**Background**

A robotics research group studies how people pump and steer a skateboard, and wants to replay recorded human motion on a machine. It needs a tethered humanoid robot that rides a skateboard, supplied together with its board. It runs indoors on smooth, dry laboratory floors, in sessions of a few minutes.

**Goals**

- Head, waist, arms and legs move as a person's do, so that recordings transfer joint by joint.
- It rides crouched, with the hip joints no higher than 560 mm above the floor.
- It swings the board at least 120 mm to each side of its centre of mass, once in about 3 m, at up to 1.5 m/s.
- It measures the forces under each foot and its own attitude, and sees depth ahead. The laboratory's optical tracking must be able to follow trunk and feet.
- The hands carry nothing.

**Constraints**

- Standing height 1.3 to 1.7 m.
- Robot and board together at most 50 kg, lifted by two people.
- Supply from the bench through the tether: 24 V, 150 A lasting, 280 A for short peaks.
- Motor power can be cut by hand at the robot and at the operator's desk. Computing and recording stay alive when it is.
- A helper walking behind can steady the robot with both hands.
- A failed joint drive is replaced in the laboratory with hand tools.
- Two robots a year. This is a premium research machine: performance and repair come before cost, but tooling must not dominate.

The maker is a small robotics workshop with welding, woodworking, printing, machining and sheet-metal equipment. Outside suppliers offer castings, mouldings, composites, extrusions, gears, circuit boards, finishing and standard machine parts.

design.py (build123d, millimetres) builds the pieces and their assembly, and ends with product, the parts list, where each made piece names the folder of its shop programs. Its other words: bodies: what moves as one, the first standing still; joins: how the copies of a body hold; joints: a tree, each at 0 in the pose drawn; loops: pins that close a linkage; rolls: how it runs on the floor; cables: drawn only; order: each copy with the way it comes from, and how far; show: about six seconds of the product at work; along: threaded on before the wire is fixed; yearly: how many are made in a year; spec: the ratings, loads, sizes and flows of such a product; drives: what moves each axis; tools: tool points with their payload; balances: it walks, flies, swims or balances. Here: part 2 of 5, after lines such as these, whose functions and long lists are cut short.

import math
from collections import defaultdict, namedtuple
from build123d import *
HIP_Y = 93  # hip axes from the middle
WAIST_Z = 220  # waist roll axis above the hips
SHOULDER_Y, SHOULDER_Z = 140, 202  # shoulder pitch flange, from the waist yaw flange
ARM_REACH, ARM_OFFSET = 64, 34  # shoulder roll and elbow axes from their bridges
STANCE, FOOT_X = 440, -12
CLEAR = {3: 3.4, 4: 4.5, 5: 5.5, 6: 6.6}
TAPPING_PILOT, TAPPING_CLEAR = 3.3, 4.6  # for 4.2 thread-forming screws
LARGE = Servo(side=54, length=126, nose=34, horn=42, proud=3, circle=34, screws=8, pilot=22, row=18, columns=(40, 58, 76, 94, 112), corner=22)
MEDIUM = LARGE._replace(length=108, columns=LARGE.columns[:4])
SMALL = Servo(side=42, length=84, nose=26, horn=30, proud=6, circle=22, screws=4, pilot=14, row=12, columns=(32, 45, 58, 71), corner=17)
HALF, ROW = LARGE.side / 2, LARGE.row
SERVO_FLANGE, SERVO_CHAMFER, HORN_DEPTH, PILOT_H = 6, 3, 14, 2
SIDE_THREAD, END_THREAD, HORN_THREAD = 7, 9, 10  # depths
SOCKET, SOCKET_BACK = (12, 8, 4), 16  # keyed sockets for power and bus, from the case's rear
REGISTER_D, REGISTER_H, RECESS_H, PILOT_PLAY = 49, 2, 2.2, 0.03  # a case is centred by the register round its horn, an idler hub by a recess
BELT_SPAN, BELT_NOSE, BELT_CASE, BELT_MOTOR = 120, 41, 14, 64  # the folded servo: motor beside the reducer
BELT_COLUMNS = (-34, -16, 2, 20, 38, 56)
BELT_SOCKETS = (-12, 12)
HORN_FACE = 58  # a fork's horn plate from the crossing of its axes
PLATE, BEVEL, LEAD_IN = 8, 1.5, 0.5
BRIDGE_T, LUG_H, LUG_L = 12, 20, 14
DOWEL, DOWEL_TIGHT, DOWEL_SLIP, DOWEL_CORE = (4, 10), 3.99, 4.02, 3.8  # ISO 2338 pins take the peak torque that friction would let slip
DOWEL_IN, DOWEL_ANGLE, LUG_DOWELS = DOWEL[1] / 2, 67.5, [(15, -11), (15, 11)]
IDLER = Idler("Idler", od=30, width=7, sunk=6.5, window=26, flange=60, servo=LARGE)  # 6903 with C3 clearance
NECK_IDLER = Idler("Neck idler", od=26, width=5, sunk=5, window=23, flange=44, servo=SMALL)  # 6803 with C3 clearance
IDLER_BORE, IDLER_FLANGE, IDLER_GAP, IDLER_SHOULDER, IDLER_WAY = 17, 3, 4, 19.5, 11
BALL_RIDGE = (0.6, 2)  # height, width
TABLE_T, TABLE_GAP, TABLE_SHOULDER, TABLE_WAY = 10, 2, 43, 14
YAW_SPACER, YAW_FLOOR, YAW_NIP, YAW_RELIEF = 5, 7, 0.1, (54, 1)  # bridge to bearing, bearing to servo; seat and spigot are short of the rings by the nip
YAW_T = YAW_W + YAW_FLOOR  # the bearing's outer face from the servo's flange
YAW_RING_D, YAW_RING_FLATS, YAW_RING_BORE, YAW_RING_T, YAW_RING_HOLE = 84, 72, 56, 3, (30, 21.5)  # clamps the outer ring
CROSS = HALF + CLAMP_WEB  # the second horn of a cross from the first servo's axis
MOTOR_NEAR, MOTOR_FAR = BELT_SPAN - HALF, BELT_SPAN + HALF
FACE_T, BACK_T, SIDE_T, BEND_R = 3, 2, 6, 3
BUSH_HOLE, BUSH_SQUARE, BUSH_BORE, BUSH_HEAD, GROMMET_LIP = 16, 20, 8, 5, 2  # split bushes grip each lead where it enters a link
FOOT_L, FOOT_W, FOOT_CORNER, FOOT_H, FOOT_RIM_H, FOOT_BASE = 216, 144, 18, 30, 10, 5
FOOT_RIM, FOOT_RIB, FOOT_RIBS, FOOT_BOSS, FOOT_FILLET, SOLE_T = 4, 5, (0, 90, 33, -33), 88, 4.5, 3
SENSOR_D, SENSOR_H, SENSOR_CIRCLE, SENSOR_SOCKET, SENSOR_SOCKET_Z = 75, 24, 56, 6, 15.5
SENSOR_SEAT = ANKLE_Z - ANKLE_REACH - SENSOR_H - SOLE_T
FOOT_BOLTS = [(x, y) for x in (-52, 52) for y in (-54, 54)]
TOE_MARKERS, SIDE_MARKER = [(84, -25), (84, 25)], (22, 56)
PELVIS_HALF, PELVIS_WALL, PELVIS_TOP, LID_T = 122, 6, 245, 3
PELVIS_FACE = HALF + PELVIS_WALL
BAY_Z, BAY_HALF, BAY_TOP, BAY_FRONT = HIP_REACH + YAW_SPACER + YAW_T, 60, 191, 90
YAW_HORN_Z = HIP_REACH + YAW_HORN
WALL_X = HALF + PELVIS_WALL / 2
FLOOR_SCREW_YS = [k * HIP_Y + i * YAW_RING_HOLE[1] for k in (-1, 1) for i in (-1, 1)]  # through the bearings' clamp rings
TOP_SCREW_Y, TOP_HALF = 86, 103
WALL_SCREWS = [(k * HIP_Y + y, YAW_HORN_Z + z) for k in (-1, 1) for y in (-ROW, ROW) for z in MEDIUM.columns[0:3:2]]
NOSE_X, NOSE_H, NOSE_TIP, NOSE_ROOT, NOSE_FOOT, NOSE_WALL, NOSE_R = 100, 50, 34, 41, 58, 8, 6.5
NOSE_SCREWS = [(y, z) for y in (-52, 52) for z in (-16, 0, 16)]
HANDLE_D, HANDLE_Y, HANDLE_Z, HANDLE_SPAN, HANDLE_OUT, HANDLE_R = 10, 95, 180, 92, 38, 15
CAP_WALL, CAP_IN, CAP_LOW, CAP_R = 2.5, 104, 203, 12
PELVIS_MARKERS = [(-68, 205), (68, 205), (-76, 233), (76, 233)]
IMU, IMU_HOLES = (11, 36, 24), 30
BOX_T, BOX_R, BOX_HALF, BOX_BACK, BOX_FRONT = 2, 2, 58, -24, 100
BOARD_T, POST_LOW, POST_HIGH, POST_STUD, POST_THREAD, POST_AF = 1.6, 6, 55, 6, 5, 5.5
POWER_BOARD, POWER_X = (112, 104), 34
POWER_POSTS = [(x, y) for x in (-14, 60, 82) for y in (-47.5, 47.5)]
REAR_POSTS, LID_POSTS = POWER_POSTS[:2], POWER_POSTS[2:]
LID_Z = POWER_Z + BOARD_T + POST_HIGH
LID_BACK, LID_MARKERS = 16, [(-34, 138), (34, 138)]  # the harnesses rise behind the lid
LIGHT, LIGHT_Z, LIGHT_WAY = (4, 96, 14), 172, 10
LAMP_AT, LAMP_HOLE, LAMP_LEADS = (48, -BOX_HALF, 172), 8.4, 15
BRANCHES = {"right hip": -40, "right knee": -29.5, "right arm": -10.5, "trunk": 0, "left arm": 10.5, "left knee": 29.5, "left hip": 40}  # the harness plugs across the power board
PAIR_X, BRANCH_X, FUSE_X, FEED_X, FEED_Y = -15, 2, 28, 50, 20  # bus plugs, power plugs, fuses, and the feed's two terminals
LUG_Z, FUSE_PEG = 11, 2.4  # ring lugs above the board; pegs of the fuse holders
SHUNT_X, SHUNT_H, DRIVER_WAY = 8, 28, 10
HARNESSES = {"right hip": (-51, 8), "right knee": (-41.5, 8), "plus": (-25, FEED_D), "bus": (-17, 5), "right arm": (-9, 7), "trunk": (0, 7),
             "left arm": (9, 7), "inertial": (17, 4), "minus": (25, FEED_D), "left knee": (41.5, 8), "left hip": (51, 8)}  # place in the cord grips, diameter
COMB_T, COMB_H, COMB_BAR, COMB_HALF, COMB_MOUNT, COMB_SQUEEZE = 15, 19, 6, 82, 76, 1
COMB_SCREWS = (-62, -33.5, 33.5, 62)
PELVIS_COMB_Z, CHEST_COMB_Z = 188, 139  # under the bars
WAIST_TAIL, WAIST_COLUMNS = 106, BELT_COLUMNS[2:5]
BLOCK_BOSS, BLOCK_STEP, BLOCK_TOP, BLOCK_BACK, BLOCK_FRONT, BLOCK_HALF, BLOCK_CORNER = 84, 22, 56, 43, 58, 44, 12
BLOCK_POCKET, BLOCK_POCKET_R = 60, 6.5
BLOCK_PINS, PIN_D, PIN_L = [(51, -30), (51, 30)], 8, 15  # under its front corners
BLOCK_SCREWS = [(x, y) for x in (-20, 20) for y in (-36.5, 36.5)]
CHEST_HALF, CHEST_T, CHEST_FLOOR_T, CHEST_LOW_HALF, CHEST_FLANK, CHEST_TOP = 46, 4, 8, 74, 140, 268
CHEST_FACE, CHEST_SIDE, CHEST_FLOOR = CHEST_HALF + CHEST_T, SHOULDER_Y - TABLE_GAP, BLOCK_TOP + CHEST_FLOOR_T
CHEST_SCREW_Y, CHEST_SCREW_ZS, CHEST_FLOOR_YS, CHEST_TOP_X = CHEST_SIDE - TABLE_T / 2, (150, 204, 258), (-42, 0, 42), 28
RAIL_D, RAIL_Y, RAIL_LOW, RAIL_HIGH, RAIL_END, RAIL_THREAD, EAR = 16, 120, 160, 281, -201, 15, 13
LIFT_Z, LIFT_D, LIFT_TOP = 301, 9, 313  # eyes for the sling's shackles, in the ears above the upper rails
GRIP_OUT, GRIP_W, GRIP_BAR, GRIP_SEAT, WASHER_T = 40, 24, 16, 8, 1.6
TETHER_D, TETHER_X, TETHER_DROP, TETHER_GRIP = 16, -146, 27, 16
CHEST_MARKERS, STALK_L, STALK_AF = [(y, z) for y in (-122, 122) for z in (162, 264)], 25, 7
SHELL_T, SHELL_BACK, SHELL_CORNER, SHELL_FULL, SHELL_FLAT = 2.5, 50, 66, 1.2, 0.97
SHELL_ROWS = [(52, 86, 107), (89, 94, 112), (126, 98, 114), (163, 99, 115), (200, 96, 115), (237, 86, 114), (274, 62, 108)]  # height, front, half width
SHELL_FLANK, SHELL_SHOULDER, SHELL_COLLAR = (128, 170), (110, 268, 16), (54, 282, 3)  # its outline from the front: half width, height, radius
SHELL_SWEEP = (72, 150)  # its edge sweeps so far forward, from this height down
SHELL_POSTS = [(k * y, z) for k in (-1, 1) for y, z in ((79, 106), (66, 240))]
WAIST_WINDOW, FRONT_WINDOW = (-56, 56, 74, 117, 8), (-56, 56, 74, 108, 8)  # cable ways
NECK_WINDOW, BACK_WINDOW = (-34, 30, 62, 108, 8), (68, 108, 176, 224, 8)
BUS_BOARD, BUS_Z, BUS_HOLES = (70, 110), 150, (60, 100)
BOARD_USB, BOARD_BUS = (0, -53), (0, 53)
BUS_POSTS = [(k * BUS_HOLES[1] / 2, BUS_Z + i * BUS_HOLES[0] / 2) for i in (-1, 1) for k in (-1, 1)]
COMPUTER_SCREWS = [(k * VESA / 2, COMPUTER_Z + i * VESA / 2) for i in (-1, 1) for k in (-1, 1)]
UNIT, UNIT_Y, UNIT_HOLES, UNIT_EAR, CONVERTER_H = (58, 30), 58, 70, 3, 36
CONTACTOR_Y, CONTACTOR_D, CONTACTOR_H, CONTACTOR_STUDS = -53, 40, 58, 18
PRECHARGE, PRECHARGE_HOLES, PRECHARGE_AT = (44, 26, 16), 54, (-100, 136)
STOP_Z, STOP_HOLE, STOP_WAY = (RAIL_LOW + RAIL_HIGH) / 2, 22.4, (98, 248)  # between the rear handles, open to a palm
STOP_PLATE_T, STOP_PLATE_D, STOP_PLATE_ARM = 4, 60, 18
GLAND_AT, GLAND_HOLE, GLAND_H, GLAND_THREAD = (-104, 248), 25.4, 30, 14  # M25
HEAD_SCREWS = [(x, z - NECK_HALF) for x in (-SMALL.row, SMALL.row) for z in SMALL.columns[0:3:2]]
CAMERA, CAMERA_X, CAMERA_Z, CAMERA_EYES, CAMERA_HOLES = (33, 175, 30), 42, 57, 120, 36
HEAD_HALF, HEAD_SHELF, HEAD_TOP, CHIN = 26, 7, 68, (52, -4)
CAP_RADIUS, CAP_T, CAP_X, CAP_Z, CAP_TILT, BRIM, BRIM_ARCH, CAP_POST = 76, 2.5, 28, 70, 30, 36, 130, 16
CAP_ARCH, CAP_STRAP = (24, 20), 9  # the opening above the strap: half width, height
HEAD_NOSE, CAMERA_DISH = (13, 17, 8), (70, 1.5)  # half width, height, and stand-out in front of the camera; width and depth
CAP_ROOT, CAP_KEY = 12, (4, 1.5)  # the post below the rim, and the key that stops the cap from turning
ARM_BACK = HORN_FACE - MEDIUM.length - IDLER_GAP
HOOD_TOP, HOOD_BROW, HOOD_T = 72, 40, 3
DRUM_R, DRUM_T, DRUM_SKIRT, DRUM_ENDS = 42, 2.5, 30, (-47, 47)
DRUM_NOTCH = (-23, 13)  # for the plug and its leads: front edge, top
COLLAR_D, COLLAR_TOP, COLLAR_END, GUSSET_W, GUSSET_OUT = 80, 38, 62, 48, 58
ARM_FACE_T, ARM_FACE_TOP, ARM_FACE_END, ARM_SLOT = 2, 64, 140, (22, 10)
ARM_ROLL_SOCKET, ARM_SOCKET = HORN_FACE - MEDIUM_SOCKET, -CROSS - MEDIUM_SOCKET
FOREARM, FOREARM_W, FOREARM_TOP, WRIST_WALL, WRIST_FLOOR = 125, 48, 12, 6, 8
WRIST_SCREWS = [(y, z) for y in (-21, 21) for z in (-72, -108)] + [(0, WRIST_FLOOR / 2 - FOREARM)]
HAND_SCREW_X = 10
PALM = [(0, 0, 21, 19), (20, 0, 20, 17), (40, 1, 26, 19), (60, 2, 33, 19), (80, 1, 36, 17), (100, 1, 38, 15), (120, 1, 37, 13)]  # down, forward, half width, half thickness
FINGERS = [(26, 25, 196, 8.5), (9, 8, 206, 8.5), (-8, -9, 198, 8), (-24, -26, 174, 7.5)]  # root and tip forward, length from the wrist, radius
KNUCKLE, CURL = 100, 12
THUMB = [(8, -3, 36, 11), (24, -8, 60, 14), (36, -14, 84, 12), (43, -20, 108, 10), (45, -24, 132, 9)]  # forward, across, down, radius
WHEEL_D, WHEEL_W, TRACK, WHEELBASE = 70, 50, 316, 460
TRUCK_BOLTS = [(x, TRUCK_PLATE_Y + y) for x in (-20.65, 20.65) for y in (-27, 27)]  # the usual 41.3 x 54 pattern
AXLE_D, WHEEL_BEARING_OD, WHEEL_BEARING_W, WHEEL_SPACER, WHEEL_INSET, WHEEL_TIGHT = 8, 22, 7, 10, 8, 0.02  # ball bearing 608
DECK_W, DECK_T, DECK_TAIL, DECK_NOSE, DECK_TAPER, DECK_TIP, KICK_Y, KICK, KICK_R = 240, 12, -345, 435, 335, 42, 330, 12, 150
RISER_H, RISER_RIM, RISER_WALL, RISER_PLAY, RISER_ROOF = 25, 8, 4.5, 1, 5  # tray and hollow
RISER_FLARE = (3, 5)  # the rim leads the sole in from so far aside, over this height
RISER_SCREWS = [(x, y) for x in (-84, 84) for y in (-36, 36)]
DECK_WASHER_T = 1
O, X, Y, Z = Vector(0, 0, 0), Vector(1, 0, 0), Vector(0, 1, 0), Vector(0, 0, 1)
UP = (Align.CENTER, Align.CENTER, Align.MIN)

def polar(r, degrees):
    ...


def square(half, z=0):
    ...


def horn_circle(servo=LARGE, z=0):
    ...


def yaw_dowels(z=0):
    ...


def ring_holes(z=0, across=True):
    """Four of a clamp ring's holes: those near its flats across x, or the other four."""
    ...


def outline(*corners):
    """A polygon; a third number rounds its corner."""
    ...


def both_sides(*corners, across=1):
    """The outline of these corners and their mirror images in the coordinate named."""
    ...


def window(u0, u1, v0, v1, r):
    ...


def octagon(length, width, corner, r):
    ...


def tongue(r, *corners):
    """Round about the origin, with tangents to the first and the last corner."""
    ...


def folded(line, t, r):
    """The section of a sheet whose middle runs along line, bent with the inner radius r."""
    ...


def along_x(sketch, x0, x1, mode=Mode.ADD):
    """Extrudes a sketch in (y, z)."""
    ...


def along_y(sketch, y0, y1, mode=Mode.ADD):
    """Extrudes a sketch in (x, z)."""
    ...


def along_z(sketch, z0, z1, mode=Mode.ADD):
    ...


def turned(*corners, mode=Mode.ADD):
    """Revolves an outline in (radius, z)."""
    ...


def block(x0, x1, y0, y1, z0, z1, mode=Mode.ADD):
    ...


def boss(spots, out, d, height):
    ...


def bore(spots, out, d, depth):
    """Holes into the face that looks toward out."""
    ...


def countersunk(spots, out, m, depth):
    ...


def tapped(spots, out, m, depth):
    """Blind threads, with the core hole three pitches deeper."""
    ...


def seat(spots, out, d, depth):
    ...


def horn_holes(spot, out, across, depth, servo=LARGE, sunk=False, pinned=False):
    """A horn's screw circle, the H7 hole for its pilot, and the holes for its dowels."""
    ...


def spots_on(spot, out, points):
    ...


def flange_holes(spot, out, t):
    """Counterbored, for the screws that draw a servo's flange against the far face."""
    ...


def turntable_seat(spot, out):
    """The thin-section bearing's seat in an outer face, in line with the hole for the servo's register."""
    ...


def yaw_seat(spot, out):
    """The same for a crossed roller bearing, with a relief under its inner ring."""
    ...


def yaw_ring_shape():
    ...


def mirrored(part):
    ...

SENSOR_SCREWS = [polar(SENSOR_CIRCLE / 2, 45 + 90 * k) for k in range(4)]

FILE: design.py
def make_foot_plate():
    """A ribbed tray that rises to a boss round the force sensor."""
    top = FOOT_BOSS / 2
    with BuildSketch() as pockets:
        RectangleRounded(FOOT_L - 2 * FOOT_RIM, FOOT_W - 2 * FOOT_RIM, FOOT_CORNER + 12)
        Circle(top, mode=Mode.SUBTRACT)
        for angle in FOOT_RIBS:
            Rectangle(2 * FOOT_L, FOOT_RIB, rotation=angle, mode=Mode.SUBTRACT)
        at_ribs = [v for v in pockets.vertices() if any(abs(Vector(v).cross(Vector(polar(1, angle))).Z) < FOOT_RIB / 2 + 0.01 for angle in FOOT_RIBS)]
        fillet(at_ribs, FOOT_FILLET)
    with BuildPart() as foot:
        along_z(octagon(FOOT_L, FOOT_W, FOOT_CORNER, 5), 0, FOOT_H)
        along_y(both_sides((FOOT_L / 2, 0), (FOOT_L / 2, FOOT_RIM_H), (top, FOOT_H), across=0), -FOOT_W, FOOT_W, Mode.INTERSECT)
        along_x(both_sides((FOOT_W / 2, 0), (FOOT_W / 2, FOOT_RIM_H), (top, FOOT_H), across=0), -FOOT_L, FOOT_L, Mode.INTERSECT)
        along_z(pockets.sketch, FOOT_BASE, FOOT_H, Mode.SUBTRACT)
        bore([(0, 0, FOOT_H)], Z, SENSOR_D + 2, FOOT_H - SENSOR_SEAT)
        countersunk([(x, y, 0) for x, y in SENSOR_SCREWS], -Z, 4, SENSOR_SEAT)
        bore([(x, y, 0) for x, y in FOOT_BOLTS], -Z, CLEAR[5], FOOT_BASE)
        bore([(x, y, 0) for x, y in TOE_MARKERS] + [(SIDE_MARKER[0], k * SIDE_MARKER[1], 0) for k in (-1, 1)], -Z, 4, FOOT_BASE)
    return foot.part


def make_sole():
    with BuildPart() as sole:
        along_z(octagon(FOOT_L, FOOT_W, FOOT_CORNER, 5), 0, SOLE_T)
        bore([(x, y, SOLE_T) for x, y in FOOT_BOLTS], Z, 7, SOLE_T)
    return sole.part


# ================================================================ Pelvis and waist

HIP_SEATS = [(0, k * HIP_Y, TABLE_T - YAW_T + YAW_NIP) for k in (-1, 1)]


def make_pelvis_floor():
    """A boss under each end holds a hip's bearing."""
    side, deep = YAW_RING_FLATS / 2, YAW_T - YAW_NIP
    with BuildPart() as floor:
        along_z(both_sides((BAY_FRONT, BAY_HALF - 4, 8), (side, BAY_HALF - 4, 8), (side, HIP_Y + side, 12), (-side, HIP_Y + side, 12)), 0, TABLE_T)
        along_z(window(-24, 48, -36, 36, 8), 0, TABLE_T, Mode.SUBTRACT)
        for spot in HIP_SEATS:
            along_z(Pos(0, spot[1]) * yaw_ring_shape(), spot[2], 0)
            yaw_seat(spot, -Z)
            flange_holes(spot, -Z, deep)
            bore(spots_on(spot, -Z, ring_holes()), -Z, CLEAR[3], deep)
            tapped(spots_on(spot, -Z, ring_holes(across=False)), -Z, 3, HORN_THREAD)
        bore([(x, y, 0) for x, y in POWER_POSTS], -Z, 3, TABLE_T)
    return floor.part


HANDLE_SCREWS = [(y, HANDLE_Z + k * HANDLE_SPAN / 2) for y in (-HANDLE_Y, HANDLE_Y) for k in (-1, 1)]


def comb_mounts(z):
    return [(y, z - COMB_H / 2) for y in (-COMB_MOUNT, COMB_MOUNT)]


def comb_screws(z):
    return [(-COMB_T / 2, y, z) for y in COMB_SCREWS]


def make_cord_grip():
    """A seat for each harness, shallower than it is thick; the bar lies on z = 0, and the wall is x = 0."""
    with BuildPart() as grip:
        along_z(window(-COMB_T, 0, -COMB_HALF, COMB_HALF, 2), -COMB_H, 0)
        for y, d in HARNESSES.values():
            level = COMB_SQUEEZE - d / 2
            bore([(0, y, level)], X, d, COMB_T)
            block(-COMB_T, 0, y - d / 2, y + d / 2, level, 0, Mode.SUBTRACT)
        bore([(0, y, z) for y, z in comb_mounts(0)], X, CLEAR[3], COMB_T)
        bore(comb_screws(0), Z, CLEAR[4], COMB_H)
    return grip.part


def make_cord_grip_bar():
    half = COMB_SCREWS[-1] + 6
    with BuildPart() as bar:
        along_z(window(0.5 - COMB_T, -0.5, -half, half, 2), 0, COMB_BAR)
        bore(comb_screws(0), -Z, 4, COMB_BAR)
    return bar.part


def make_pelvis_wall():
    """Front and back alike; x = 0 lies on the hip yaw servos."""
    t = PELVIS_WALL
    with BuildPart() as wall:
        along_x(both_sides((BAY_HALF, BAY_TOP, 3), (BAY_HALF, BAY_Z), (PELVIS_HALF, BAY_Z), (PELVIS_HALF, PELVIS_TOP, CAP_R - CAP_WALL), across=0), 0, t)
        bore([(t, y, z) for y, z in WALL_SCREWS], X, CLEAR[3], t)
        bore([(t, y, WAIST_Z + z) for y, z in NOSE_SCREWS] + [(t, y, z) for y, z in PELVIS_MARKERS], X, 4, t)
        bore([(t, y, WAIST_Z) for y in (-IMU_HOLES / 2, IMU_HOLES / 2)] + [(t, y, z) for y, z in comb_mounts(PELVIS_COMB_Z)], X, 3, t)
        countersunk([(0, y, z) for y, z in HANDLE_SCREWS], -X, 5, t)
        tapped([(t / 2, y, BAY_Z) for y in FLOOR_SCREW_YS], -Z, 3, 11)
        tapped([(t / 2, y, PELVIS_TOP) for y in (-TOP_SCREW_Y, TOP_SCREW_Y)], Z, 3, SIDE_THREAD)
    return wall.part


def make_pelvis_top():
    root = PELVIS_FACE + NOSE_WALL
    with BuildPart() as top:
        along_z(both_sides((NOSE_X, NOSE_TIP, 3), (root, NOSE_ROOT, NOSE_R), (root, NOSE_FOOT), (PELVIS_FACE + 1, NOSE_FOOT, 2), (PELVIS_FACE + 1, TOP_HALF, 1),
                           (-PELVIS_FACE - 1, TOP_HALF, 1), (-PELVIS_FACE - 1, NOSE_FOOT, 2), (-root, NOSE_FOOT), (-root, NOSE_ROOT, NOSE_R), (-NOSE_X, NOSE_TIP, 3)), 0, LID_T)
        bore([(x, y, LID_T) for x in (-WALL_X, WALL_X) for y in (-TOP_SCREW_Y, TOP_SCREW_Y)], Z, CLEAR[3], LID_T)
        bore([(x, y, LID_T) for x, y in REAR_POSTS], Z, DRIVER_WAY, LID_T)  # to the power board's rear screws
        bore([(SHUNT_X, y, LID_T) for y, _ in UNIT_SCREWS], Z, 3, LID_T)
    return top.part


def make_waist_nose():
    """Carries the waist's idler hub in front of the pelvis, and its horn behind."""
    tip, w = NOSE_X - PELVIS_FACE, NOSE_WALL
    half = [(tip, NOSE_TIP, 3), (w, NOSE_ROOT, NOSE_R), (w, NOSE_FOOT, 1), (0, NOSE_FOOT, 1), (0, NOSE_ROOT - 6, 1), (tip - w, NOSE_TIP - 6, NOSE_R)]
    with BuildPart() as nose:
        along_z(both_sides(*half), -NOSE_H / 2, NOSE_H / 2)
        horn_holes((tip - w, 0, 0), -X, Z, w, pinned=True)
        bore([(tip, y, z) for y, z, _ in square(ROW)], X, 3, w)
        bore([(0, y, z) for y, z in NOSE_SCREWS], -X, CLEAR[4], w)
    return nose.part


def make_pelvis_handle():
    with BuildPart() as handle:
        with BuildLine() as path:
            FilletPolyline((0, 0, -HANDLE_SPAN / 2), (HANDLE_OUT, 0, -HANDLE_SPAN / 2), (HANDLE_OUT, 0, HANDLE_SPAN / 2), (0, 0, HANDLE_SPAN / 2), radius=HANDLE_R)
        with BuildSketch(Plane((0, 0, -HANDLE_SPAN / 2), z_dir=X)):
            Circle(HANDLE_D / 2)
        sweep(path=path.line)
        tapped([(0, 0, z) for z in (-HANDLE_SPAN / 2, HANDLE_SPAN / 2)], -X, 5, 12)
    return handle.part


CAP_SCREWS = [(x, YAW_HORN_Z + MEDIUM.columns[-1]) for x in (-ROW, ROW)]


def make_pelvis_cap():
    """Covers the top of a hip yaw servo and the corners of both walls."""
    room, out, top = PELVIS_FACE + 0.3, PELVIS_HALF + 0.3, PELVIS_TOP + 0.3
    with BuildPart() as cap:
        along_x(outline((CAP_IN, CAP_LOW), (out + CAP_WALL, CAP_LOW), (out + CAP_WALL, top + CAP_WALL, CAP_R), (CAP_IN, top + CAP_WALL)), -room - CAP_WALL, room + CAP_WALL)
        along_x(outline((CAP_IN, CAP_LOW), (out, CAP_LOW), (out, top, CAP_R - CAP_WALL), (CAP_IN, top)), -room, room, Mode.SUBTRACT)
        boss([(x, HIP_Y + HALF, z) for x, z in CAP_SCREWS], Y, 10, out - HIP_Y - HALF + 1)
        bore([(x, out + CAP_WALL, z) for x, z in CAP_SCREWS], Y, CLEAR[3], 8)
        bore([(x, out + CAP_WALL, z) for x, z in CAP_SCREWS], Y, 6.5, out + CAP_WALL - HIP_Y - HALF - 3)
    return cap.part


BOX_LINE = [(k * (BOX_HALF - BOX_T / 2), z) for k, z in ((-1, LID_Z - 0.5), (-1, BAY_Z + BOX_T / 2), (1, BAY_Z + BOX_T / 2), (1, LID_Z - 0.5))]
LID_LINE = [(LID_BACK, LID_Z + BOX_T / 2), (BOX_FRONT - BOX_T / 2, LID_Z + BOX_T / 2), (BOX_FRONT - BOX_T / 2, BAY_Z)]


def make_power_box():
    with BuildPart() as box:
        along_x(folded(BOX_LINE, BOX_T, BOX_R), BOX_BACK, BOX_FRONT - BOX_T - 1)
        bore([(x, y, BAY_Z) for x, y in POWER_POSTS], -Z, CLEAR[3], BOX_T)
        bore([LAMP_AT], -Y, LAMP_HOLE, BOX_T)
    return box.part


def make_power_box_lid():
    with BuildPart() as lid:
        along_y(folded(LID_LINE, BOX_T, BOX_R), -BOX_HALF, BOX_HALF)
        bore([(x, y, LID_Z) for x, y in LID_POSTS], -Z, CLEAR[3], BOX_T)
        bore([(BOX_FRONT, 0, LIGHT_Z)], X, LIGHT_WAY, BOX_T)  # the light's plug passes it
        bore([(BOX_FRONT, y, z) for y, z in LID_MARKERS], X, 4, BOX_T)
    return lid.part


def circuit_board(size, holes, pegs, peg_d):
    with BuildPart() as board:
        along_z(window(-size[0] / 2, size[0] / 2, -size[1] / 2, size[1] / 2, 3), 0, BOARD_T)
        with Locations(*holes):
            Hole(1.6)
        with Locations(*pegs):  # the locating pegs of plugs and fuse holders
            Hole(peg_d / 2)
    return board.part


POWER_HOLES = [(x - POWER_X, y) for x, y in POWER_POSTS]
INTERFACE_HOLES = [(i * BUS_HOLES[0] / 2, k * BUS_HOLES[1] / 2) for i in (-1, 1) for k in (-1, 1)]


def make_power_board():
    return circuit_board(POWER_BOARD, POWER_HOLES, [(FUSE_X - POWER_X, y) for y in BRANCHES.values()], FUSE_PEG)


def make_interface_board():
    return circuit_board(BUS_BOARD, INTERFACE_HOLES, [(k * 5.35, BOARD_BUS[1] - 3.18) for k in (-1, 1)], 3)


WAIST_SEAT = (0, 0, YAW_SPACER + YAW_NIP)


def make_waist_block():
    """The chest's foot: a round boss for the yaw bearing, and a socket for the servo."""
    c, half = BLOCK_CORNER, BLOCK_POCKET / 2
    with BuildPart() as waist:
        boss([WAIST_SEAT], Z, BLOCK_BOSS, BLOCK_STEP)
        along_z(both_sides((BLOCK_FRONT, BLOCK_HALF - c), (BLOCK_FRONT - c, BLOCK_HALF), (c - BLOCK_BACK, BLOCK_HALF), (-BLOCK_BACK, BLOCK_HALF - c)), BLOCK_STEP, BLOCK_TOP)
        along_z(window(-half, half, -half, half, BLOCK_POCKET_R), YAW_SPACER + YAW_T, BLOCK_TOP, Mode.SUBTRACT)
        yaw_seat(WAIST_SEAT, -Z)
        flange_holes(WAIST_SEAT, -Z, YAW_T - YAW_NIP)
        tapped(spots_on(WAIST_SEAT, -Z, ring_holes() + ring_holes(across=False)), -Z, 3, HORN_THREAD)
        tapped([(x, y, BLOCK_STEP) for x, y in BLOCK_PINS], -Z, 4, 12)
        tapped([(x, y, BLOCK_TOP) for x, y in BLOCK_SCREWS], Z, 4, 10)
    return waist.part


# ================================================================ Chest

UNIT_SCREWS = [(-UNIT_HOLES / 2, 0), (UNIT_HOLES / 2, 0)]
PRECHARGE_SCREWS = [(PRECHARGE_AT[0], PRECHARGE_AT[1] + k * PRECHARGE_HOLES / 2) for k in (-1, 1)]


def make_chest_floor():
    t, half = CHEST_FLOOR_T, BLOCK_POCKET / 2
    with BuildPart() as floor:
        along_z(window(-CHEST_HALF, CHEST_HALF, -CHEST_LOW_HALF, CHEST_LOW_HALF, 2), 0, t)
        along_z(window(-half, half, -half, half, BLOCK_POCKET_R), 0, t, Mode.SUBTRACT)
        bore([(x, y, t) for x, y in BLOCK_SCREWS], Z, CLEAR[4], t)
        bore([(x, y, t) for x, _ in UNIT_SCREWS for y in (CONTACTOR_Y, UNIT_Y)], Z, 3, t)
        for k in (-1, 1):
            tapped([(k * CHEST_HALF, y, t / 2) for y in CHEST_FLOOR_YS], X * k, 3, SIDE_THREAD)
    return floor.part


def make_shoulder_plate():
    """x = 0 and z = 0 on the shoulder's pitch axis; y = 0 is its outer face."""
    low, top = CHEST_FLANK - SHOULDER_Z, CHEST_TOP - SHOULDER_Z
    with BuildPart() as plate:
        block(-CHEST_HALF, CHEST_HALF, -TABLE_T, 0, low, top)
        for z0, z1 in ((low + 8, -HALF - 7), (HALF + 7, top - 12)):
            along_y(window(-30, 30, z0, z1, 7), -TABLE_T, 0, Mode.SUBTRACT)
        turntable_seat(O, Y)
        flange_holes(O, Y, TABLE_T)
        for k in (-1, 1):
            tapped([(k * CHEST_HALF, -TABLE_T / 2, z - SHOULDER_Z) for z in CHEST_SCREW_ZS], X * k, 4, 9)
        tapped([(x, -TABLE_T / 2, top) for x in (-CHEST_TOP_X, CHEST_TOP_X)], Z, 3, SIDE_THREAD)
    return plate.part


CHEST_SIDE_SCREWS = [(k * CHEST_SCREW_Y, z) for k in (-1, 1) for z in CHEST_SCREW_ZS]
CHEST_FOOT_SCREWS = [(y, BLOCK_TOP + CHEST_FLOOR_T / 2) for y in CHEST_FLOOR_YS]


def chest_plate(way):
    """What the chest's front and back share; they lie from x = 0 to their thickness."""
    top = CHEST_TOP + CHEST_T
    along_x(both_sides((CHEST_LOW_HALF, BLOCK_TOP + 0.3, 3), (CHEST_SIDE, CHEST_FLANK, 10), (CHEST_SIDE, LIFT_TOP, 12), (RAIL_Y - EAR, LIFT_TOP, 12), (RAIL_Y - EAR, top, 3), across=0), 0, CHEST_T)
    along_x(window(*way), 0, CHEST_T, Mode.SUBTRACT)
    bore([(0, y, z) for y, z in CHEST_SIDE_SCREWS], -X, CLEAR[4], CHEST_T)
    bore([(0, y, z) for y, z in CHEST_FOOT_SCREWS], -X, CLEAR[3], CHEST_T)
    bore([(0, y, LIFT_Z) for y in (-RAIL_Y, RAIL_Y)], -X, LIFT_D, CHEST_T)


def make_chest_front():
    with BuildPart() as plate:
        chest_plate(FRONT_WINDOW)
        along_x(window(-58, 58, 194, 254, 8), 0, CHEST_T, Mode.SUBTRACT)  # windows for lightness and cables
        for k in (-1, 1):
            along_x(window(k * 66, k * 104, 126, 222, 8), 0, CHEST_T, Mode.SUBTRACT)
        bore([(0, y, RAIL_HIGH) for y in (-RAIL_Y, RAIL_Y)], -X, CLEAR[6], CHEST_T)
        bore([(0, y, z) for y, z in SHELL_POSTS], -X, TAPPING_CLEAR, CHEST_T)
        bore([(0, y, z) for y, z in COMPUTER_SCREWS[:2]], -X, DRIVER_WAY, CHEST_T)  # to the computer's lower screws
        bore([(0, y, z) for y, z in BUS_POSTS], -X, 3, CHEST_T)
        bore([(0, y, z) for y, z in CHEST_MARKERS], -X, 4, CHEST_T)
    return plate.part


def make_chest_back():
    with BuildPart() as plate:
        chest_plate(WAIST_WINDOW)
        along_x(window(-56, 56, CHEST_COMB_Z - 11, CHEST_COMB_Z + 3, 5), 0, CHEST_T, Mode.SUBTRACT)  # windows for lightness and cables
        along_x(window(-28, 28, 180, 236, 8), 0, CHEST_T, Mode.SUBTRACT)
        for k in (-1, 1):
            along_x(window(k * BACK_WINDOW[0], k * BACK_WINDOW[1], *BACK_WINDOW[2:]), 0, CHEST_T, Mode.SUBTRACT)
        bore([(0, y, z) for y, z in SHELL_POSTS], -X, DRIVER_WAY, CHEST_T)  # to the shell's screws
        bore([(0, y, z) for y, z in comb_mounts(CHEST_COMB_Z) + PRECHARGE_SCREWS], -X, 3, CHEST_T)
        bore([(0, y, RAIL_HIGH) for y in (-RAIL_Y, RAIL_Y)], -X, RAIL_D + 0.4, CHEST_T)
        bore([(0, y, RAIL_LOW) for y in (-RAIL_Y, RAIL_Y)], -X, CLEAR[6], CHEST_T)
        bore([(0, y, z) for y, z in COMPUTER_SCREWS], -X, CLEAR[4], CHEST_T)  # VESA 75
        bore([(0, *STOP_WAY)], -X, BUSH_HOLE, CHEST_T)
        bore([(0, *GLAND_AT)], -X, GLAND_HOLE, CHEST_T)
    return plate.part


CHEST_TOP_SCREWS = [(x, y) for x in (-CHEST_TOP_X, CHEST_TOP_X) for y in (-CHEST_SCREW_Y, CHEST_SCREW_Y)]


def make_chest_top():
    half = CHEST_HALF - 0.3
    with BuildPart() as top:
        along_z(window(-half, half, -CHEST_SIDE, CHEST_SIDE, 2), 0, CHEST_T)
        for k in (-1, 1):
            along_z(window(*NECK_WINDOW[:2], k * NECK_WINDOW[2], k * NECK_WINDOW[3], NECK_WINDOW[4]), 0, CHEST_T, Mode.SUBTRACT)
        bore([(0, 0, CHEST_T)], Z, SMALL.horn + 2, CHEST_T)
        countersunk(square(SMALL.corner, CHEST_T), Z, 3, CHEST_T)
        bore([(x, y, CHEST_T) for x, y in CHEST_TOP_SCREWS], Z, CLEAR[3], CHEST_T)
    return top.part


def rail(length):
    with BuildPart() as bar:
        boss([O], X, RAIL_D, length)
        tapped([O], -X, 6, RAIL_THREAD)
        tapped([(length, 0, 0)], X, 6, RAIL_THREAD)
    return bar.part


def make_upper_rail():
    return rail(CHEST_HALF - RAIL_END)


def make_lower_rail():
    return rail(-CHEST_FACE - RAIL_END)


def make_stop_plate():
    """A cross between the four rails' ends and the handles, with the stop button in its middle."""
    ends = [(y, z - STOP_Z) for y in (-RAIL_Y, RAIL_Y) for z in (RAIL_LOW, RAIL_HIGH)]
    with BuildSketch() as shape:
        Circle(STOP_PLATE_D / 2)
        for y, z in ends[:2]:
            SlotCenterToCenter(2 * math.hypot(y, z), STOP_PLATE_ARM, rotation=math.degrees(math.atan2(z, y)))
    with BuildPart() as plate:
        along_x(shape.sketch, -STOP_PLATE_T, 0)
        bore([O], X, STOP_HOLE, STOP_PLATE_T)
        bore([(0, y, z) for y, z in ends], X, CLEAR[6], STOP_PLATE_T)
    return plate.part


def make_rear_handle():
    half = (RAIL_HIGH - RAIL_LOW) / 2
    with BuildPart() as handle:
        along_y(both_sides((-GRIP_OUT, half + GRIP_W / 2, 18), (0, half + GRIP_W / 2), (0, half - GRIP_W / 2), (GRIP_BAR - GRIP_OUT, half - GRIP_W / 2, 6)), -GRIP_W / 2, GRIP_W / 2)
        fillet([e for face in handle.faces().filter_by(Axis.Y) for e in face.edges() if e.center().X < 0], 2.5)
        bore([(0, 0, z) for z in (-half, half)], X, CLEAR[6], GRIP_SEAT)
        bore([(-GRIP_OUT, 0, z) for z in (-half, half)], -X, 13, GRIP_OUT - GRIP_SEAT)
    return handle.part


CLAMP_RIM = RAIL_D / 2 + 5
CLAMP_SCREW = (0, -CLAMP_RIM, -RAIL_D / 2 - 5.5)


def make_tether_clamp():
    """An eye for the rail and one for the tether, slit through both; one screw between them draws them shut."""
    half, rim = TETHER_GRIP / 2, CLAMP_RIM
    with BuildPart() as clamp:
        along_x(window(-rim, rim, -TETHER_DROP - TETHER_D / 2 - 4, rim - 1, 9), -half, half)
        bore([(half, 0, 0)], X, RAIL_D + 0.1, TETHER_GRIP)
        bore([(half, 0, -TETHER_DROP)], X, TETHER_D, TETHER_GRIP)
        block(-half, half, -1, 1, 0, -2 * TETHER_DROP, Mode.SUBTRACT)
        bore([CLAMP_SCREW], -Y, TAPPING_PILOT, 2 * rim)
        bore([CLAMP_SCREW], -Y, TAPPING_CLEAR, rim)
    return clamp.part


def shell_section(z, front, half, back):
    """A full oval arch from edge to edge, closed behind."""
    with BuildLine() as line:
        for k in (-1, 1):
            Bezier((SHELL_BACK, k * half, z), (front, k * SHELL_FLAT * half, z), (front, 0, z), weights=[1, SHELL_FULL, 1])
        Polyline((SHELL_BACK, half, z), (back, half, z), (back, -half, z), (SHELL_BACK, -half, z))
    return Face(line.wire())


def make_chest_shell():
    low, high = SHELL_ROWS[0][0], SHELL_COLLAR[1] + 1
    slopes = [(b[1] - a[1]) / (b[0] - a[0]) for a, b in zip(SHELL_ROWS[:1] + SHELL_ROWS, SHELL_ROWS[1:] + SHELL_ROWS[-1:])]
    with BuildPart() as skin:
        loft([shell_section(z, front, half, SHELL_BACK - 4) for z, front, half in SHELL_ROWS])
    with BuildPart() as shell:
        add(skin.part)
        loft([shell_section(z, front - SHELL_T * math.hypot(1, slope), half - SHELL_T, SHELL_BACK - 8) for (z, front, half), slope in zip(SHELL_ROWS, slopes)], mode=Mode.SUBTRACT)
        extrude(shell.faces().sort_by(Axis.Z)[-1], high - SHELL_ROWS[-1][0], dir=Z)  # the collar
        along_x(both_sides((SHELL_ROWS[0][2], low + 1, SHELL_CORNER), SHELL_FLANK, SHELL_SHOULDER, (SHELL_COLLAR[0] + 8, SHELL_SHOULDER[1], 8), SHELL_COLLAR, across=0), 0, 3 * SHELL_BACK, Mode.INTERSECT)
        along_y(outline((SHELL_BACK + 1, high), (SHELL_BACK + 1, SHELL_SWEEP[1], 150), (SHELL_SWEEP[0], low), (3 * SHELL_BACK, low), (3 * SHELL_BACK, high)), -CHEST_SIDE, CHEST_SIDE, Mode.INTERSECT)
        for y, z in SHELL_POSTS:
            front = min(skin.part.find_intersection_points(Axis((0, y, z), X)), key=lambda hit: -hit[0].X)[0].X
            with BuildPart(mode=Mode.PRIVATE) as post:
                boss([(CHEST_FACE, y, z)], X, 11, front)
                add(skin.part.moved(Pos(-1, 0, 0)), mode=Mode.INTERSECT)
            add(post.part)
        bore([(CHEST_FACE, y, z) for y, z in SHELL_POSTS], -X, TAPPING_PILOT, 16)
    return shell.part


# ================================================================ Head

CAP_PLANE = Plane((CAP_X, 0, CAP_Z), z_dir=(-math.sin(math.radians(CAP_TILT)), 0, math.cos(math.radians(CAP_TILT))), x_dir=(math.cos(math.radians(CAP_TILT)), 0, math.sin(math.radians(CAP_TILT))))
CAP_SEAT = CAP_RADIUS - 8
CAMERA_SCREWS = [(CAMERA_X + CAMERA[0] / 2, y) for y in (-CAMERA_HOLES / 2, CAMERA_HOLES / 2)]


def make_head_bracket():
    """Stands on the neck pitch servo: a shelf and chin under the camera, and a post for the cap."""
    foot, shelf, front = SMALL.side / 2, CAMERA_Z - CAMERA[2] / 2, CAMERA_X + CAMERA[0]
    with BuildPart() as head:
        with BuildSketch(Plane.XY.offset(CHIN[1])):
            with Locations((CHIN[0], 0)):
                RectangleRounded(10, 8, 3)
        with BuildSketch(Plane.XY.offset(shelf - HEAD_SHELF)):
            with Locations(((foot + front) / 2 + 1, 0)):
                RectangleRounded(front - foot - 2, 2 * HEAD_HALF + 28, 12)
        loft()
        along_z(window(foot + 2, front, -HEAD_HALF - 14, HEAD_HALF + 14, 12), shelf - HEAD_SHELF, shelf)
        with BuildSketch(Plane.XY.offset(shelf - HEAD_SHELF)):  # the nose in front of the camera
            with Locations((front, 0)):
                Ellipse(HEAD_NOSE[2], HEAD_NOSE[0])
        with BuildSketch(Plane.XY.offset(shelf + HEAD_NOSE[1])):
            with Locations((front, 0)):
                Ellipse(HEAD_NOSE[2] / 2, HEAD_NOSE[0] / 2)
        loft()
        block(CAMERA_X, front + 0.3, -HEAD_HALF, HEAD_HALF, shelf, HEAD_TOP, Mode.SUBTRACT)
        along_y(outline((-foot, foot), (foot + 8, foot), (CAMERA_X, shelf - HEAD_SHELF), (CAMERA_X, HEAD_TOP, 6), (-foot, HEAD_TOP, 14)), -HEAD_HALF, HEAD_HALF)
        boss([CAP_PLANE.from_local_coords((0, 0, -CAP_ROOT))], CAP_PLANE.z_dir, CAP_POST, CAP_SEAT + CAP_ROOT)
        with Locations(CAP_PLANE.offset(CAP_SEAT)):
            Box(CAP_POST - 2, *CAP_KEY, align=UP)
        bore([CAP_PLANE.from_local_coords((0, 0, CAP_SEAT))], -CAP_PLANE.z_dir, TAPPING_CLEAR, CAP_KEY[1])
        bore([CAP_PLANE.from_local_coords((0, 0, CAP_SEAT))], CAP_PLANE.z_dir, TAPPING_PILOT, 16)
        bore([(x, y, foot) for x, y in HEAD_SCREWS], -Z, CLEAR[3], 4)
        bore([(x, y, 2 * HEAD_TOP + 20) for x, y in HEAD_SCREWS], Z, 7, 2 * HEAD_TOP + 20 - foot - 4)
        bore([(x, y, shelf) for x, y in CAMERA_SCREWS], Z, CLEAR[3], 4)
        bore([(x, y, shelf - 4) for x, y in CAMERA_SCREWS], Z, 7, shelf)
    return head.part


def make_cap():
    """A dome with its brim toward -x."""
    with BuildPart() as brim:
        with BuildSketch(Plane.YZ):
            with Locations((0, 16 - BRIM_ARCH)):
                Circle(BRIM_ARCH)
                Circle(BRIM_ARCH - CAP_T, mode=Mode.SUBTRACT)
        extrude(amount=-CAP_RADIUS - BRIM - 1)
        with BuildSketch(Plane.XY.offset(-2)):
            with Locations((-CAP_RADIUS + 12, 0)):
                Ellipse(BRIM + 12, CAP_RADIUS - 14)
        extrude(amount=30, mode=Mode.INTERSECT)
    with BuildPart() as cap:
        Sphere(CAP_RADIUS, arc_size1=0, align=UP)
        add(brim.part)
        Sphere(CAP_RADIUS - CAP_T, mode=Mode.SUBTRACT, rotation=(0, 0, 30))
        with BuildSketch(Plane.YZ):
            with Locations((0, CAP_STRAP)):
                Ellipse(*CAP_ARCH)
                Rectangle(2 * CAP_RADIUS, CAP_RADIUS, align=(Align.CENTER, Align.MIN), mode=Mode.INTERSECT)
        extrude(amount=CAP_RADIUS, mode=Mode.SUBTRACT)
        boss([(0, 0, CAP_SEAT)], Z, CAP_POST, CAP_RADIUS - CAP_SEAT - 1)
        block(-CAP_POST / 2, CAP_POST / 2, -CAP_KEY[0] / 2 - 0.4, CAP_KEY[0] / 2 + 0.4, CAP_SEAT, CAP_SEAT + CAP_KEY[1] + 0.3, Mode.SUBTRACT)
        bore([(0, 0, CAP_RADIUS)], Z, TAPPING_CLEAR, CAP_RADIUS - CAP_SEAT)
        bore([(0, 0, CAP_RADIUS)], Z, 9, 4)
    return cap.part

# ================================================================ Arm

HOOD_X, HOOD_SCREWS = (HORN_FACE + ARM_BACK) / 2, (-34, 34)


def make_shoulder_hood():
    """An arch over the shoulder's fork; x = 0 in the fork's middle, y = 0 on the pitch flange."""
    half = HORN_FACE - HOOD_X + PLATE
    slope = [(0, HALF), (LUG_H + 2, HALF), (ARM_REACH + 14, -6), (ARM_REACH + 16, -2), (HOOD_BROW, HOOD_TOP + 1), (0, HOOD_TOP + 1)]
    with BuildSketch() as arch:
        with Locations((0, HALF)):
            Ellipse(half, HOOD_TOP - HALF)
        Rectangle(2 * half, 2 * HALF)
    with BuildSketch() as room:
        with Locations((0, HALF)):
            Ellipse(half - HOOD_T, HOOD_TOP - HALF - HOOD_T)
        Rectangle(2 * (half - HOOD_T), 2 * HALF)
    with BuildPart() as hood:
        along_y(arch.sketch, 0, 2 * ARM_REACH)
        along_y(room.sketch, HOOD_T, 2 * ARM_REACH, Mode.SUBTRACT)
        along_x(outline(*slope), -half - 1, half + 1, Mode.INTERSECT)
        block(-half + 12, half - 12, 0, BRIDGE_T + 2, HALF, HALF + 4)
        bore([(x, BRIDGE_T / 2, HALF) for x in HOOD_SCREWS], -Z, CLEAR[3], 4)
        bore([(x, BRIDGE_T / 2 + 0.3, HOOD_TOP) for x in HOOD_SCREWS], Z, 7, HOOD_TOP - HALF - 4)
    return hood.part


DRUM_SCREWS = [(HORN_FACE - z, y) for z in MEDIUM.columns[::3] for y in (-ROW, ROW)]


def make_roll_cover():
    """A drum over the shoulder roll servo, open toward the arm."""
    with BuildPart() as cover:
        along_x(Rot(0, 0, -90) * tongue(DRUM_R, (DRUM_SKIRT, -DRUM_R), (DRUM_SKIRT, DRUM_R)), *DRUM_ENDS)
        along_x(Rot(0, 0, -90) * tongue(DRUM_R - DRUM_T, (DRUM_SKIRT, DRUM_T - DRUM_R), (DRUM_SKIRT, DRUM_R - DRUM_T)), *DRUM_ENDS, Mode.SUBTRACT)
        for x in DRUM_ENDS:  # cheeks round the servo's nose and tail
            along_x(Rot(0, 0, -90) * tongue(DRUM_R - 1, (DRUM_SKIRT, 1 - DRUM_R), (DRUM_SKIRT, DRUM_R - 1)), min(x, x - math.copysign(DRUM_T, x)), max(x, x - math.copysign(DRUM_T, x)))
        block(*DRUM_ENDS, -HALF - 0.5, HALF + 0.5, -DRUM_SKIRT, HALF + 0.5, Mode.SUBTRACT)
        block(DRUM_ENDS[0] + DRUM_T, DRUM_NOTCH[0], -DRUM_R, DRUM_R, -DRUM_SKIRT, DRUM_NOTCH[1], Mode.SUBTRACT)
        boss([(x, y, HALF) for x, y in DRUM_SCREWS], Z, 10, 7.5)
        bore([(x, y, HALF) for x, y in DRUM_SCREWS], -Z, CLEAR[3], 3)
        bore([(x, y, DRUM_R) for x, y in DRUM_SCREWS], Z, 6.5, DRUM_R - HALF - 3)
    return cover.part


SLEEVE_SCREWS = [(y, -CROSS - MEDIUM.columns[1]) for y in (-ROW, ROW)]


def make_arm_sleeve():
    """A collar round the arm yaw servo's nose, with a fairing toward the elbow's horn, which is +x."""
    with BuildPart() as sleeve:
        boss([(0, 0, -COLLAR_END)], Z, COLLAR_D, COLLAR_END - COLLAR_TOP)
        fillet(sleeve.edges().filter_by(GeomType.CIRCLE), 1.5)
        along_z(octagon(LARGE.side + 0.6, LARGE.side + 0.6, SERVO_CHAMFER, 1), -COLLAR_END, -COLLAR_TOP, Mode.SUBTRACT)
        along_y(outline((HALF + 0.3, 4 - COLLAR_END), (HALF + 4, 4 - COLLAR_END), (HALF + 4, -COLLAR_END), (GUSSET_OUT, -ARM_FACE_END), (HALF, -ARM_FACE_END), (HALF, -CROSS - MEDIUM.nose - 1), (HALF + 0.3, -CROSS - MEDIUM.nose)), -GUSSET_W / 2, GUSSET_W / 2)
        for y in (-GUSSET_W / 2, GUSSET_W / 2 - 2):
            along_y(outline((HALF + 4, -100), (HALF + 4, 3 - ARM_FACE_END), (GUSSET_OUT - 5, 3 - ARM_FACE_END), (HALF + 13, -100)), y, y + 2, Mode.SUBTRACT)
        bore([(HALF, y, z) for y, z in SLEEVE_SCREWS], -X, CLEAR[3], 3)
        bore([(GUSSET_OUT, y, z) for y, z in SLEEVE_SCREWS], X, 6.5, GUSSET_OUT - HALF - 3)
    return sleeve.part


ARM_FACE_SCREWS = [(y, -CROSS - z) for z in MEDIUM.columns[:2] + MEDIUM.columns[3:] for y in (-ROW, ROW)]


def make_upper_arm_face():
    with BuildPart() as plate:
        along_x(window(-HALF, HALF, -ARM_FACE_END, -ARM_FACE_TOP, 2), 0, ARM_FACE_T)
        along_x(window(-ARM_SLOT[0] / 2, ARM_SLOT[0] / 2, ARM_SOCKET - ARM_SLOT[1] / 2, ARM_SOCKET + ARM_SLOT[1] / 2, 2), 0, ARM_FACE_T, Mode.SUBTRACT)  # the plugs stand in it
        bore([(0, y, z) for y, z in ARM_FACE_SCREWS], -X, CLEAR[3], ARM_FACE_T)
    return plate.part


FOREARM_SCREWS = [(y, -ROW) for y in (-ROW, 0, ROW)] + WRIST_SCREWS


def make_forearm_face():
    with BuildPart() as plate:
        along_x(window(-FOREARM_W / 2 - 1, FOREARM_W / 2 + 1, -FOREARM, -FOREARM_TOP, 3), 0, FACE_T)
        bore([(0, y, z) for y, z in FOREARM_SCREWS], -X, CLEAR[3], FACE_T)
    return plate.part


def make_wrist_frame():
    """The forearm's two sides and its end."""
    half, top = FOREARM_W / 2, -HALF - 1
    with BuildPart() as frame:
        along_x(both_sides((half, -FOREARM, 2), (half, top), (half - WRIST_WALL, top), (half - WRIST_WALL, WRIST_FLOOR - FOREARM, 6.5), across=0), -HALF, HALF)
        for k in (-1, 1):
            tapped([(k * HALF, y, z) for y, z in WRIST_SCREWS], X * k, 3, SIDE_THREAD)
            bore([(0, k * half, z) for z in (-70, -96)], Y * k, 20, WRIST_WALL)
        bore([(x, 0, -FOREARM) for x in (-HAND_SCREW_X, HAND_SCREW_X)], -Z, TAPPING_CLEAR, WRIST_FLOOR)
    return frame.part


def digit(rings):
    """A finger through rings (x, y, down, radius), with a round tip."""
    with BuildPart() as finger:
        for x, y, down, r in rings:
            with BuildSketch(Plane((x, y, -down))):
                Circle(r)
        loft()
        fillet(finger.faces().sort_by(Axis.Z)[0].edges(), 0.75 * r)
    return finger.part


def make_left_hand():
    """Passive: the thumb points forward, the palm toward the body."""
    with BuildPart() as hand:
        for down, x, wide, thick in PALM:
            with BuildSketch(Plane((x, 0, -down))):
                Ellipse(wide, thick)
        loft()
        for root, tip, length, r in FINGERS:
            rings = [(root + (tip - root) * f, -CURL * f * f, KNUCKLE + (length - KNUCKLE) * f, r * (0.9 + 0.3 * f - 0.35 * f * f)) for f in (0, 0.25, 0.5, 0.75, 1)]
            add(digit(rings))
        add(digit(THUMB))
        bore([(x, 0, 0) for x in (-HAND_SCREW_X, HAND_SCREW_X)], Z, TAPPING_PILOT, 14)
    return hand.part


def make_right_hand():
    return mirrored(make_left_hand())


# ================================================================ Skateboard

DECK_LINE = [(DECK_TAIL, DECK_T / 2), (KICK_Y, DECK_T / 2), (KICK_Y + polar(DECK_NOSE - KICK_Y, KICK)[0], DECK_T / 2 + polar(DECK_NOSE - KICK_Y, KICK)[1])]
DECK_BOLTS = [(x, k * (WHEELBASE / 2 + y)) for k in (-1, 1) for x, y in TRUCK_BOLTS]
DECK_SCREWS = [(FOOT_X + x, k * STANCE / 2 + y) for k in (-1, 1) for x, y in RISER_SCREWS]
DECK_FOOT_BOLTS = [(FOOT_X + x, k * STANCE / 2 + y) for k in (-1, 1) for x, y in FOOT_BOLTS]


def make_deck():
    half, nose = DECK_W / 2, DECK_LINE[-1][0] - 4
    plan = both_sides((half, DECK_TAIL + 1, 45), (half, DECK_TAPER, 150), (DECK_TIP, nose, 60), across=0)
    with BuildPart() as deck:
        along_x(folded(DECK_LINE, DECK_T, KICK_R), -half - 1, half + 1)
        along_z(plan, -1, 5 * DECK_T, Mode.INTERSECT)
        countersunk([(x, y, DECK_T) for x, y in DECK_BOLTS], Z, 5, DECK_T)
        bore([(x, y, 0) for x, y in DECK_SCREWS], -Z, TAPPING_CLEAR, DECK_T)
        bore([(x, y, 0) for x, y in DECK_FOOT_BOLTS], -Z, CLEAR[5], DECK_T)
    return deck.part


def make_foot_block():
    """A riser with a flared tray for the foot, hollow underneath."""
    grow = 2 * (RISER_PLAY + RISER_WALL)
    with BuildPart() as riser:
        along_z(octagon(FOOT_L + grow, FOOT_W + grow, FOOT_CORNER + 3, 8), 0, RISER_H + RISER_RIM)
        along_z(octagon(FOOT_L + 2 * RISER_PLAY, FOOT_W + 2 * RISER_PLAY, FOOT_CORNER, 5), RISER_H, RISER_H + RISER_RIM, Mode.SUBTRACT)
        loft([Plane.XY.offset(RISER_H + RISER_RIM - down) * octagon(FOOT_L + 2 * play, FOOT_W + 2 * play, FOOT_CORNER + corner, 5 + corner)
              for play, corner, down in ((RISER_PLAY, 0, RISER_FLARE[1]), (RISER_PLAY + RISER_FLARE[0], 2, 0))], mode=Mode.SUBTRACT)
        along_z(octagon(FOOT_L + 2, FOOT_W + 2, FOOT_CORNER, 5), 0, RISER_H - RISER_ROOF, Mode.SUBTRACT)
        for x in sorted({x for x, _ in FOOT_BOLTS + RISER_SCREWS} | {0}):
            block(x - 1.5, x + 1.5, -FOOT_W / 2 - 2, FOOT_W / 2 + 2, 0, RISER_H - 1)
        block(-FOOT_L / 2 - 2, FOOT_L / 2 + 2, -1.5, 1.5, 0, RISER_H - 1)
        boss([(x, y, 0) for x, y in FOOT_BOLTS + RISER_SCREWS], Z, 14, RISER_H - 1)
        bore([(x, y, 0) for x, y in FOOT_BOLTS], -Z, 6, RISER_H)
        bore([(x, y, 0) for x, y in RISER_SCREWS], -Z, TAPPING_PILOT, 16)
    return riser.part


# ================================================================ Bought units

def side_holes(servo, out):
    across = Z.cross(out)
    return [out * servo.side / 2 + across * y - Z * z for y in (-servo.row, servo.row) for z in servo.columns]


def servo_threads(servo):
    """Each set of M3 holes in a case: spots, the way they look, depth."""
    return [(square(servo.corner, -servo.proud), Z, SERVO_FLANGE), (square(servo.row, -servo.length), -Z, END_THREAD),
            *[(side_holes(servo, out), out, SIDE_THREAD) for out in (X, Y, -X, -Y)]]


BELT_THREADS = [([(BELT_SPAN + x, y, BELT_MOTOR) for x, y, _ in square(ROW)], Z, END_THREAD),
                ([(MOTOR_NEAR, y, z) for y in (-ROW, ROW) for z in WAIST_COLUMNS], -X, END_THREAD),
                *[([(BELT_SPAN + x, k * HALF, z) for x in (-ROW, ROW) for z in BELT_COLUMNS], Y * k, SIDE_THREAD) for k in (-1, 1)]]


def servo_section(servo):
    half, c = servo.side / 2, SERVO_CHAMFER
    return both_sides((half, half - c), (half - c, half), (c - half, half), (-half, half - c))


def servo_nose(servo, length):
    """The square flange and the round reducer housing."""
    along_z(servo_section(servo), -servo.proud - SERVO_FLANGE, -servo.proud)
    boss([(0, 0, -length)], Z, servo.side - 2, length - servo.proud - 1)
    bore([O], Z, servo.horn + 0.1, HORN_DEPTH)


def servo_case(servo):
    half, (wide, long, deep) = servo.side / 2, SOCKET
    with BuildPart() as case:
        along_z(servo_section(servo), -servo.length, -servo.nose)
        servo_nose(servo, servo.nose)
        for k in (-1, 1):
            with Locations(*[(k * half, 0, -z) for z in range(servo.nose + 10, servo.length - 14, 8)]):
                Box(2, 2 * servo.row - 8, 3, mode=Mode.SUBTRACT)  # cooling ribs
            with Locations((0, k * half, SOCKET_BACK - servo.length)):
                Box(wide, 2 * deep, long, mode=Mode.SUBTRACT)
        if servo is MEDIUM:
            turned(((servo.horn + 0.1) / 2, -servo.proud), ((REGISTER_D - PILOT_PLAY) / 2, -servo.proud), ((REGISTER_D - PILOT_PLAY) / 2, REGISTER_H - servo.proud), ((servo.horn + 0.1) / 2, REGISTER_H - servo.proud))
        seat([(0, 0, -servo.length)], -Z, servo.pilot, RECESS_H)
        for k in (-1, 1) if servo is LARGE else ():
            seat([(0, k * half, -HORN_FACE)], Y * k, servo.pilot, RECESS_H)
        for spots, out, depth in servo_threads(servo):
            bore(spots, out, 3, depth)
    return case.part


def servo_horn(servo):
    with BuildPart() as horn:
        pilot = servo.pilot / 2 - 0.03
        turned((0, -HORN_DEPTH), (servo.horn / 2, -HORN_DEPTH), (servo.horn / 2, 0), (pilot, 0), (pilot, PILOT_H - LEAD_IN), (pilot - LEAD_IN, PILOT_H), (0, PILOT_H))
        bore(horn_circle(servo), Z, 3, HORN_THREAD)
        if servo is not SMALL:
            bore(yaw_dowels(), Z, DOWEL_SLIP, DOWEL_IN + 0.5)
    return horn.part


def make_large_servo():
    return servo_case(LARGE)


def make_large_servo_horn():
    return servo_horn(LARGE)


def make_medium_servo():
    return servo_case(MEDIUM)


def make_medium_servo_horn():
    return servo_horn(MEDIUM)


def make_small_servo():
    return servo_case(SMALL)


def make_small_servo_horn():
    return servo_horn(SMALL)


def make_folded_servo():
    """Reducer on the z axis, motor toward +x, and the flat belt case under both."""
    back, (wide, long, deep) = -BELT_NOSE - BELT_CASE, SOCKET
    with BuildPart() as case:
        along_z(tongue(HALF + 1, (MOTOR_FAR + 1, -HALF - 1), (MOTOR_FAR + 1, HALF + 1)), back, -BELT_NOSE)
        fillet(case.edges().filter_by(Axis.Z).group_by(Axis.X)[-1], 8)
        chamfer(case.edges().group_by(Axis.Z)[0], 2)
        servo_nose(LARGE, BELT_NOSE)
        along_z(Pos(BELT_SPAN, 0) * servo_section(LARGE), -BELT_NOSE, BELT_MOTOR)
        with Locations(*[(BELT_SPAN, k * HALF, z) for k in (-1, 1) for z in range(BELT_COLUMNS[0] + 4, BELT_COLUMNS[-1], 8)]):
            Box(2 * ROW - 8, 2, 3, mode=Mode.SUBTRACT)  # cooling ribs
        with Locations(*[(MOTOR_FAR, 0, z) for z in BELT_SOCKETS]):
            Box(2 * deep, wide, long, mode=Mode.SUBTRACT)
        bore([(x, y, back) for x in (0, BELT_SPAN / 2, BELT_SPAN + ROW) for y in (-21, 21)], -Z, 5.5, 1.5)  # the cover's screws
        bore([(0, 0, back)], -Z, 10, 1)
        for spots, out, depth in BELT_THREADS:
            bore(spots, out, 3, depth)
    return case.part


def make_folded_servo_horn():
    return servo_horn(LARGE)


def make_folded_servo_lamp():
    with BuildPart() as lens:
        turned((0, 1), (5, 1), (5, -1.5, 1.2), (0, -1.5))
    return lens.part


def ring(inner, outer, width, edge=0):
    with BuildPart() as part:
        turned((inner / 2, 0), (outer / 2, 0), (outer / 2, width), (inner / 2, width))
        if edge:
            chamfer(part.edges().filter_by(GeomType.CIRCLE), edge)
    return part.part


def deep_groove_ring(idler, split, outer):
    play, (high, wide) = 0.1 * outer, BALL_RIDGE
    with BuildPart() as part:
        add(ring(split + 4 * play, idler.od, idler.width, 0.3) if outer else ring(IDLER_BORE, split, idler.width, 0.3))
        with Locations((0, 0, (idler.width - wide) / 2 - play)):
            add(ring(IDLER_BORE + 1, split + 2 * (high + play), wide + 2 * play), mode=Mode.SUBTRACT if outer else Mode.ADD)
    return part.part


def make_idler_bearing_inner_ring():
    return deep_groove_ring(IDLER, 21.2, outer=False)


def make_idler_bearing_outer_ring():
    return deep_groove_ring(IDLER, 21.2, outer=True)


def make_neck_idler_bearing_inner_ring():
    return deep_groove_ring(NECK_IDLER, 19.9, outer=False)


def make_neck_idler_bearing_outer_ring():
    return deep_groove_ring(NECK_IDLER, 19.9, outer=True)


def make_waist_pin():
    return ring(4.3, PIN_D, PIN_L)


def make_wheel_bearing_inner_ring():
    return ring(AXLE_D, 12.5, WHEEL_BEARING_W, 0.3)


def make_wheel_bearing_outer_ring():
    return ring(13, WHEEL_BEARING_OD, WHEEL_BEARING_W, 0.3)


def make_wheel_spacer():
    return ring(AXLE_D + 0.1, 11, WHEEL_SPACER)


def make_dowel():
    with BuildPart() as pin:
        Cylinder(DOWEL[0] / 2, DOWEL[1], align=UP)
        chamfer(pin.edges().filter_by(GeomType.CIRCLE), 0.4)
    return pin.part


def make_deck_washer():
    return ring(5.3, 15, DECK_WASHER_T)


def make_washer_m6():
    return ring(6.4, 12, WASHER_T)


def make_speed_ring():
    return ring(AXLE_D + 0.1, 12, 1)


FORCE_THREADS = [(horn_circle(z=SENSOR_H), Z, HORN_THREAD, 3), ([(x, y, 0) for x, y in SENSOR_SCREWS], -Z, 9, 4)]
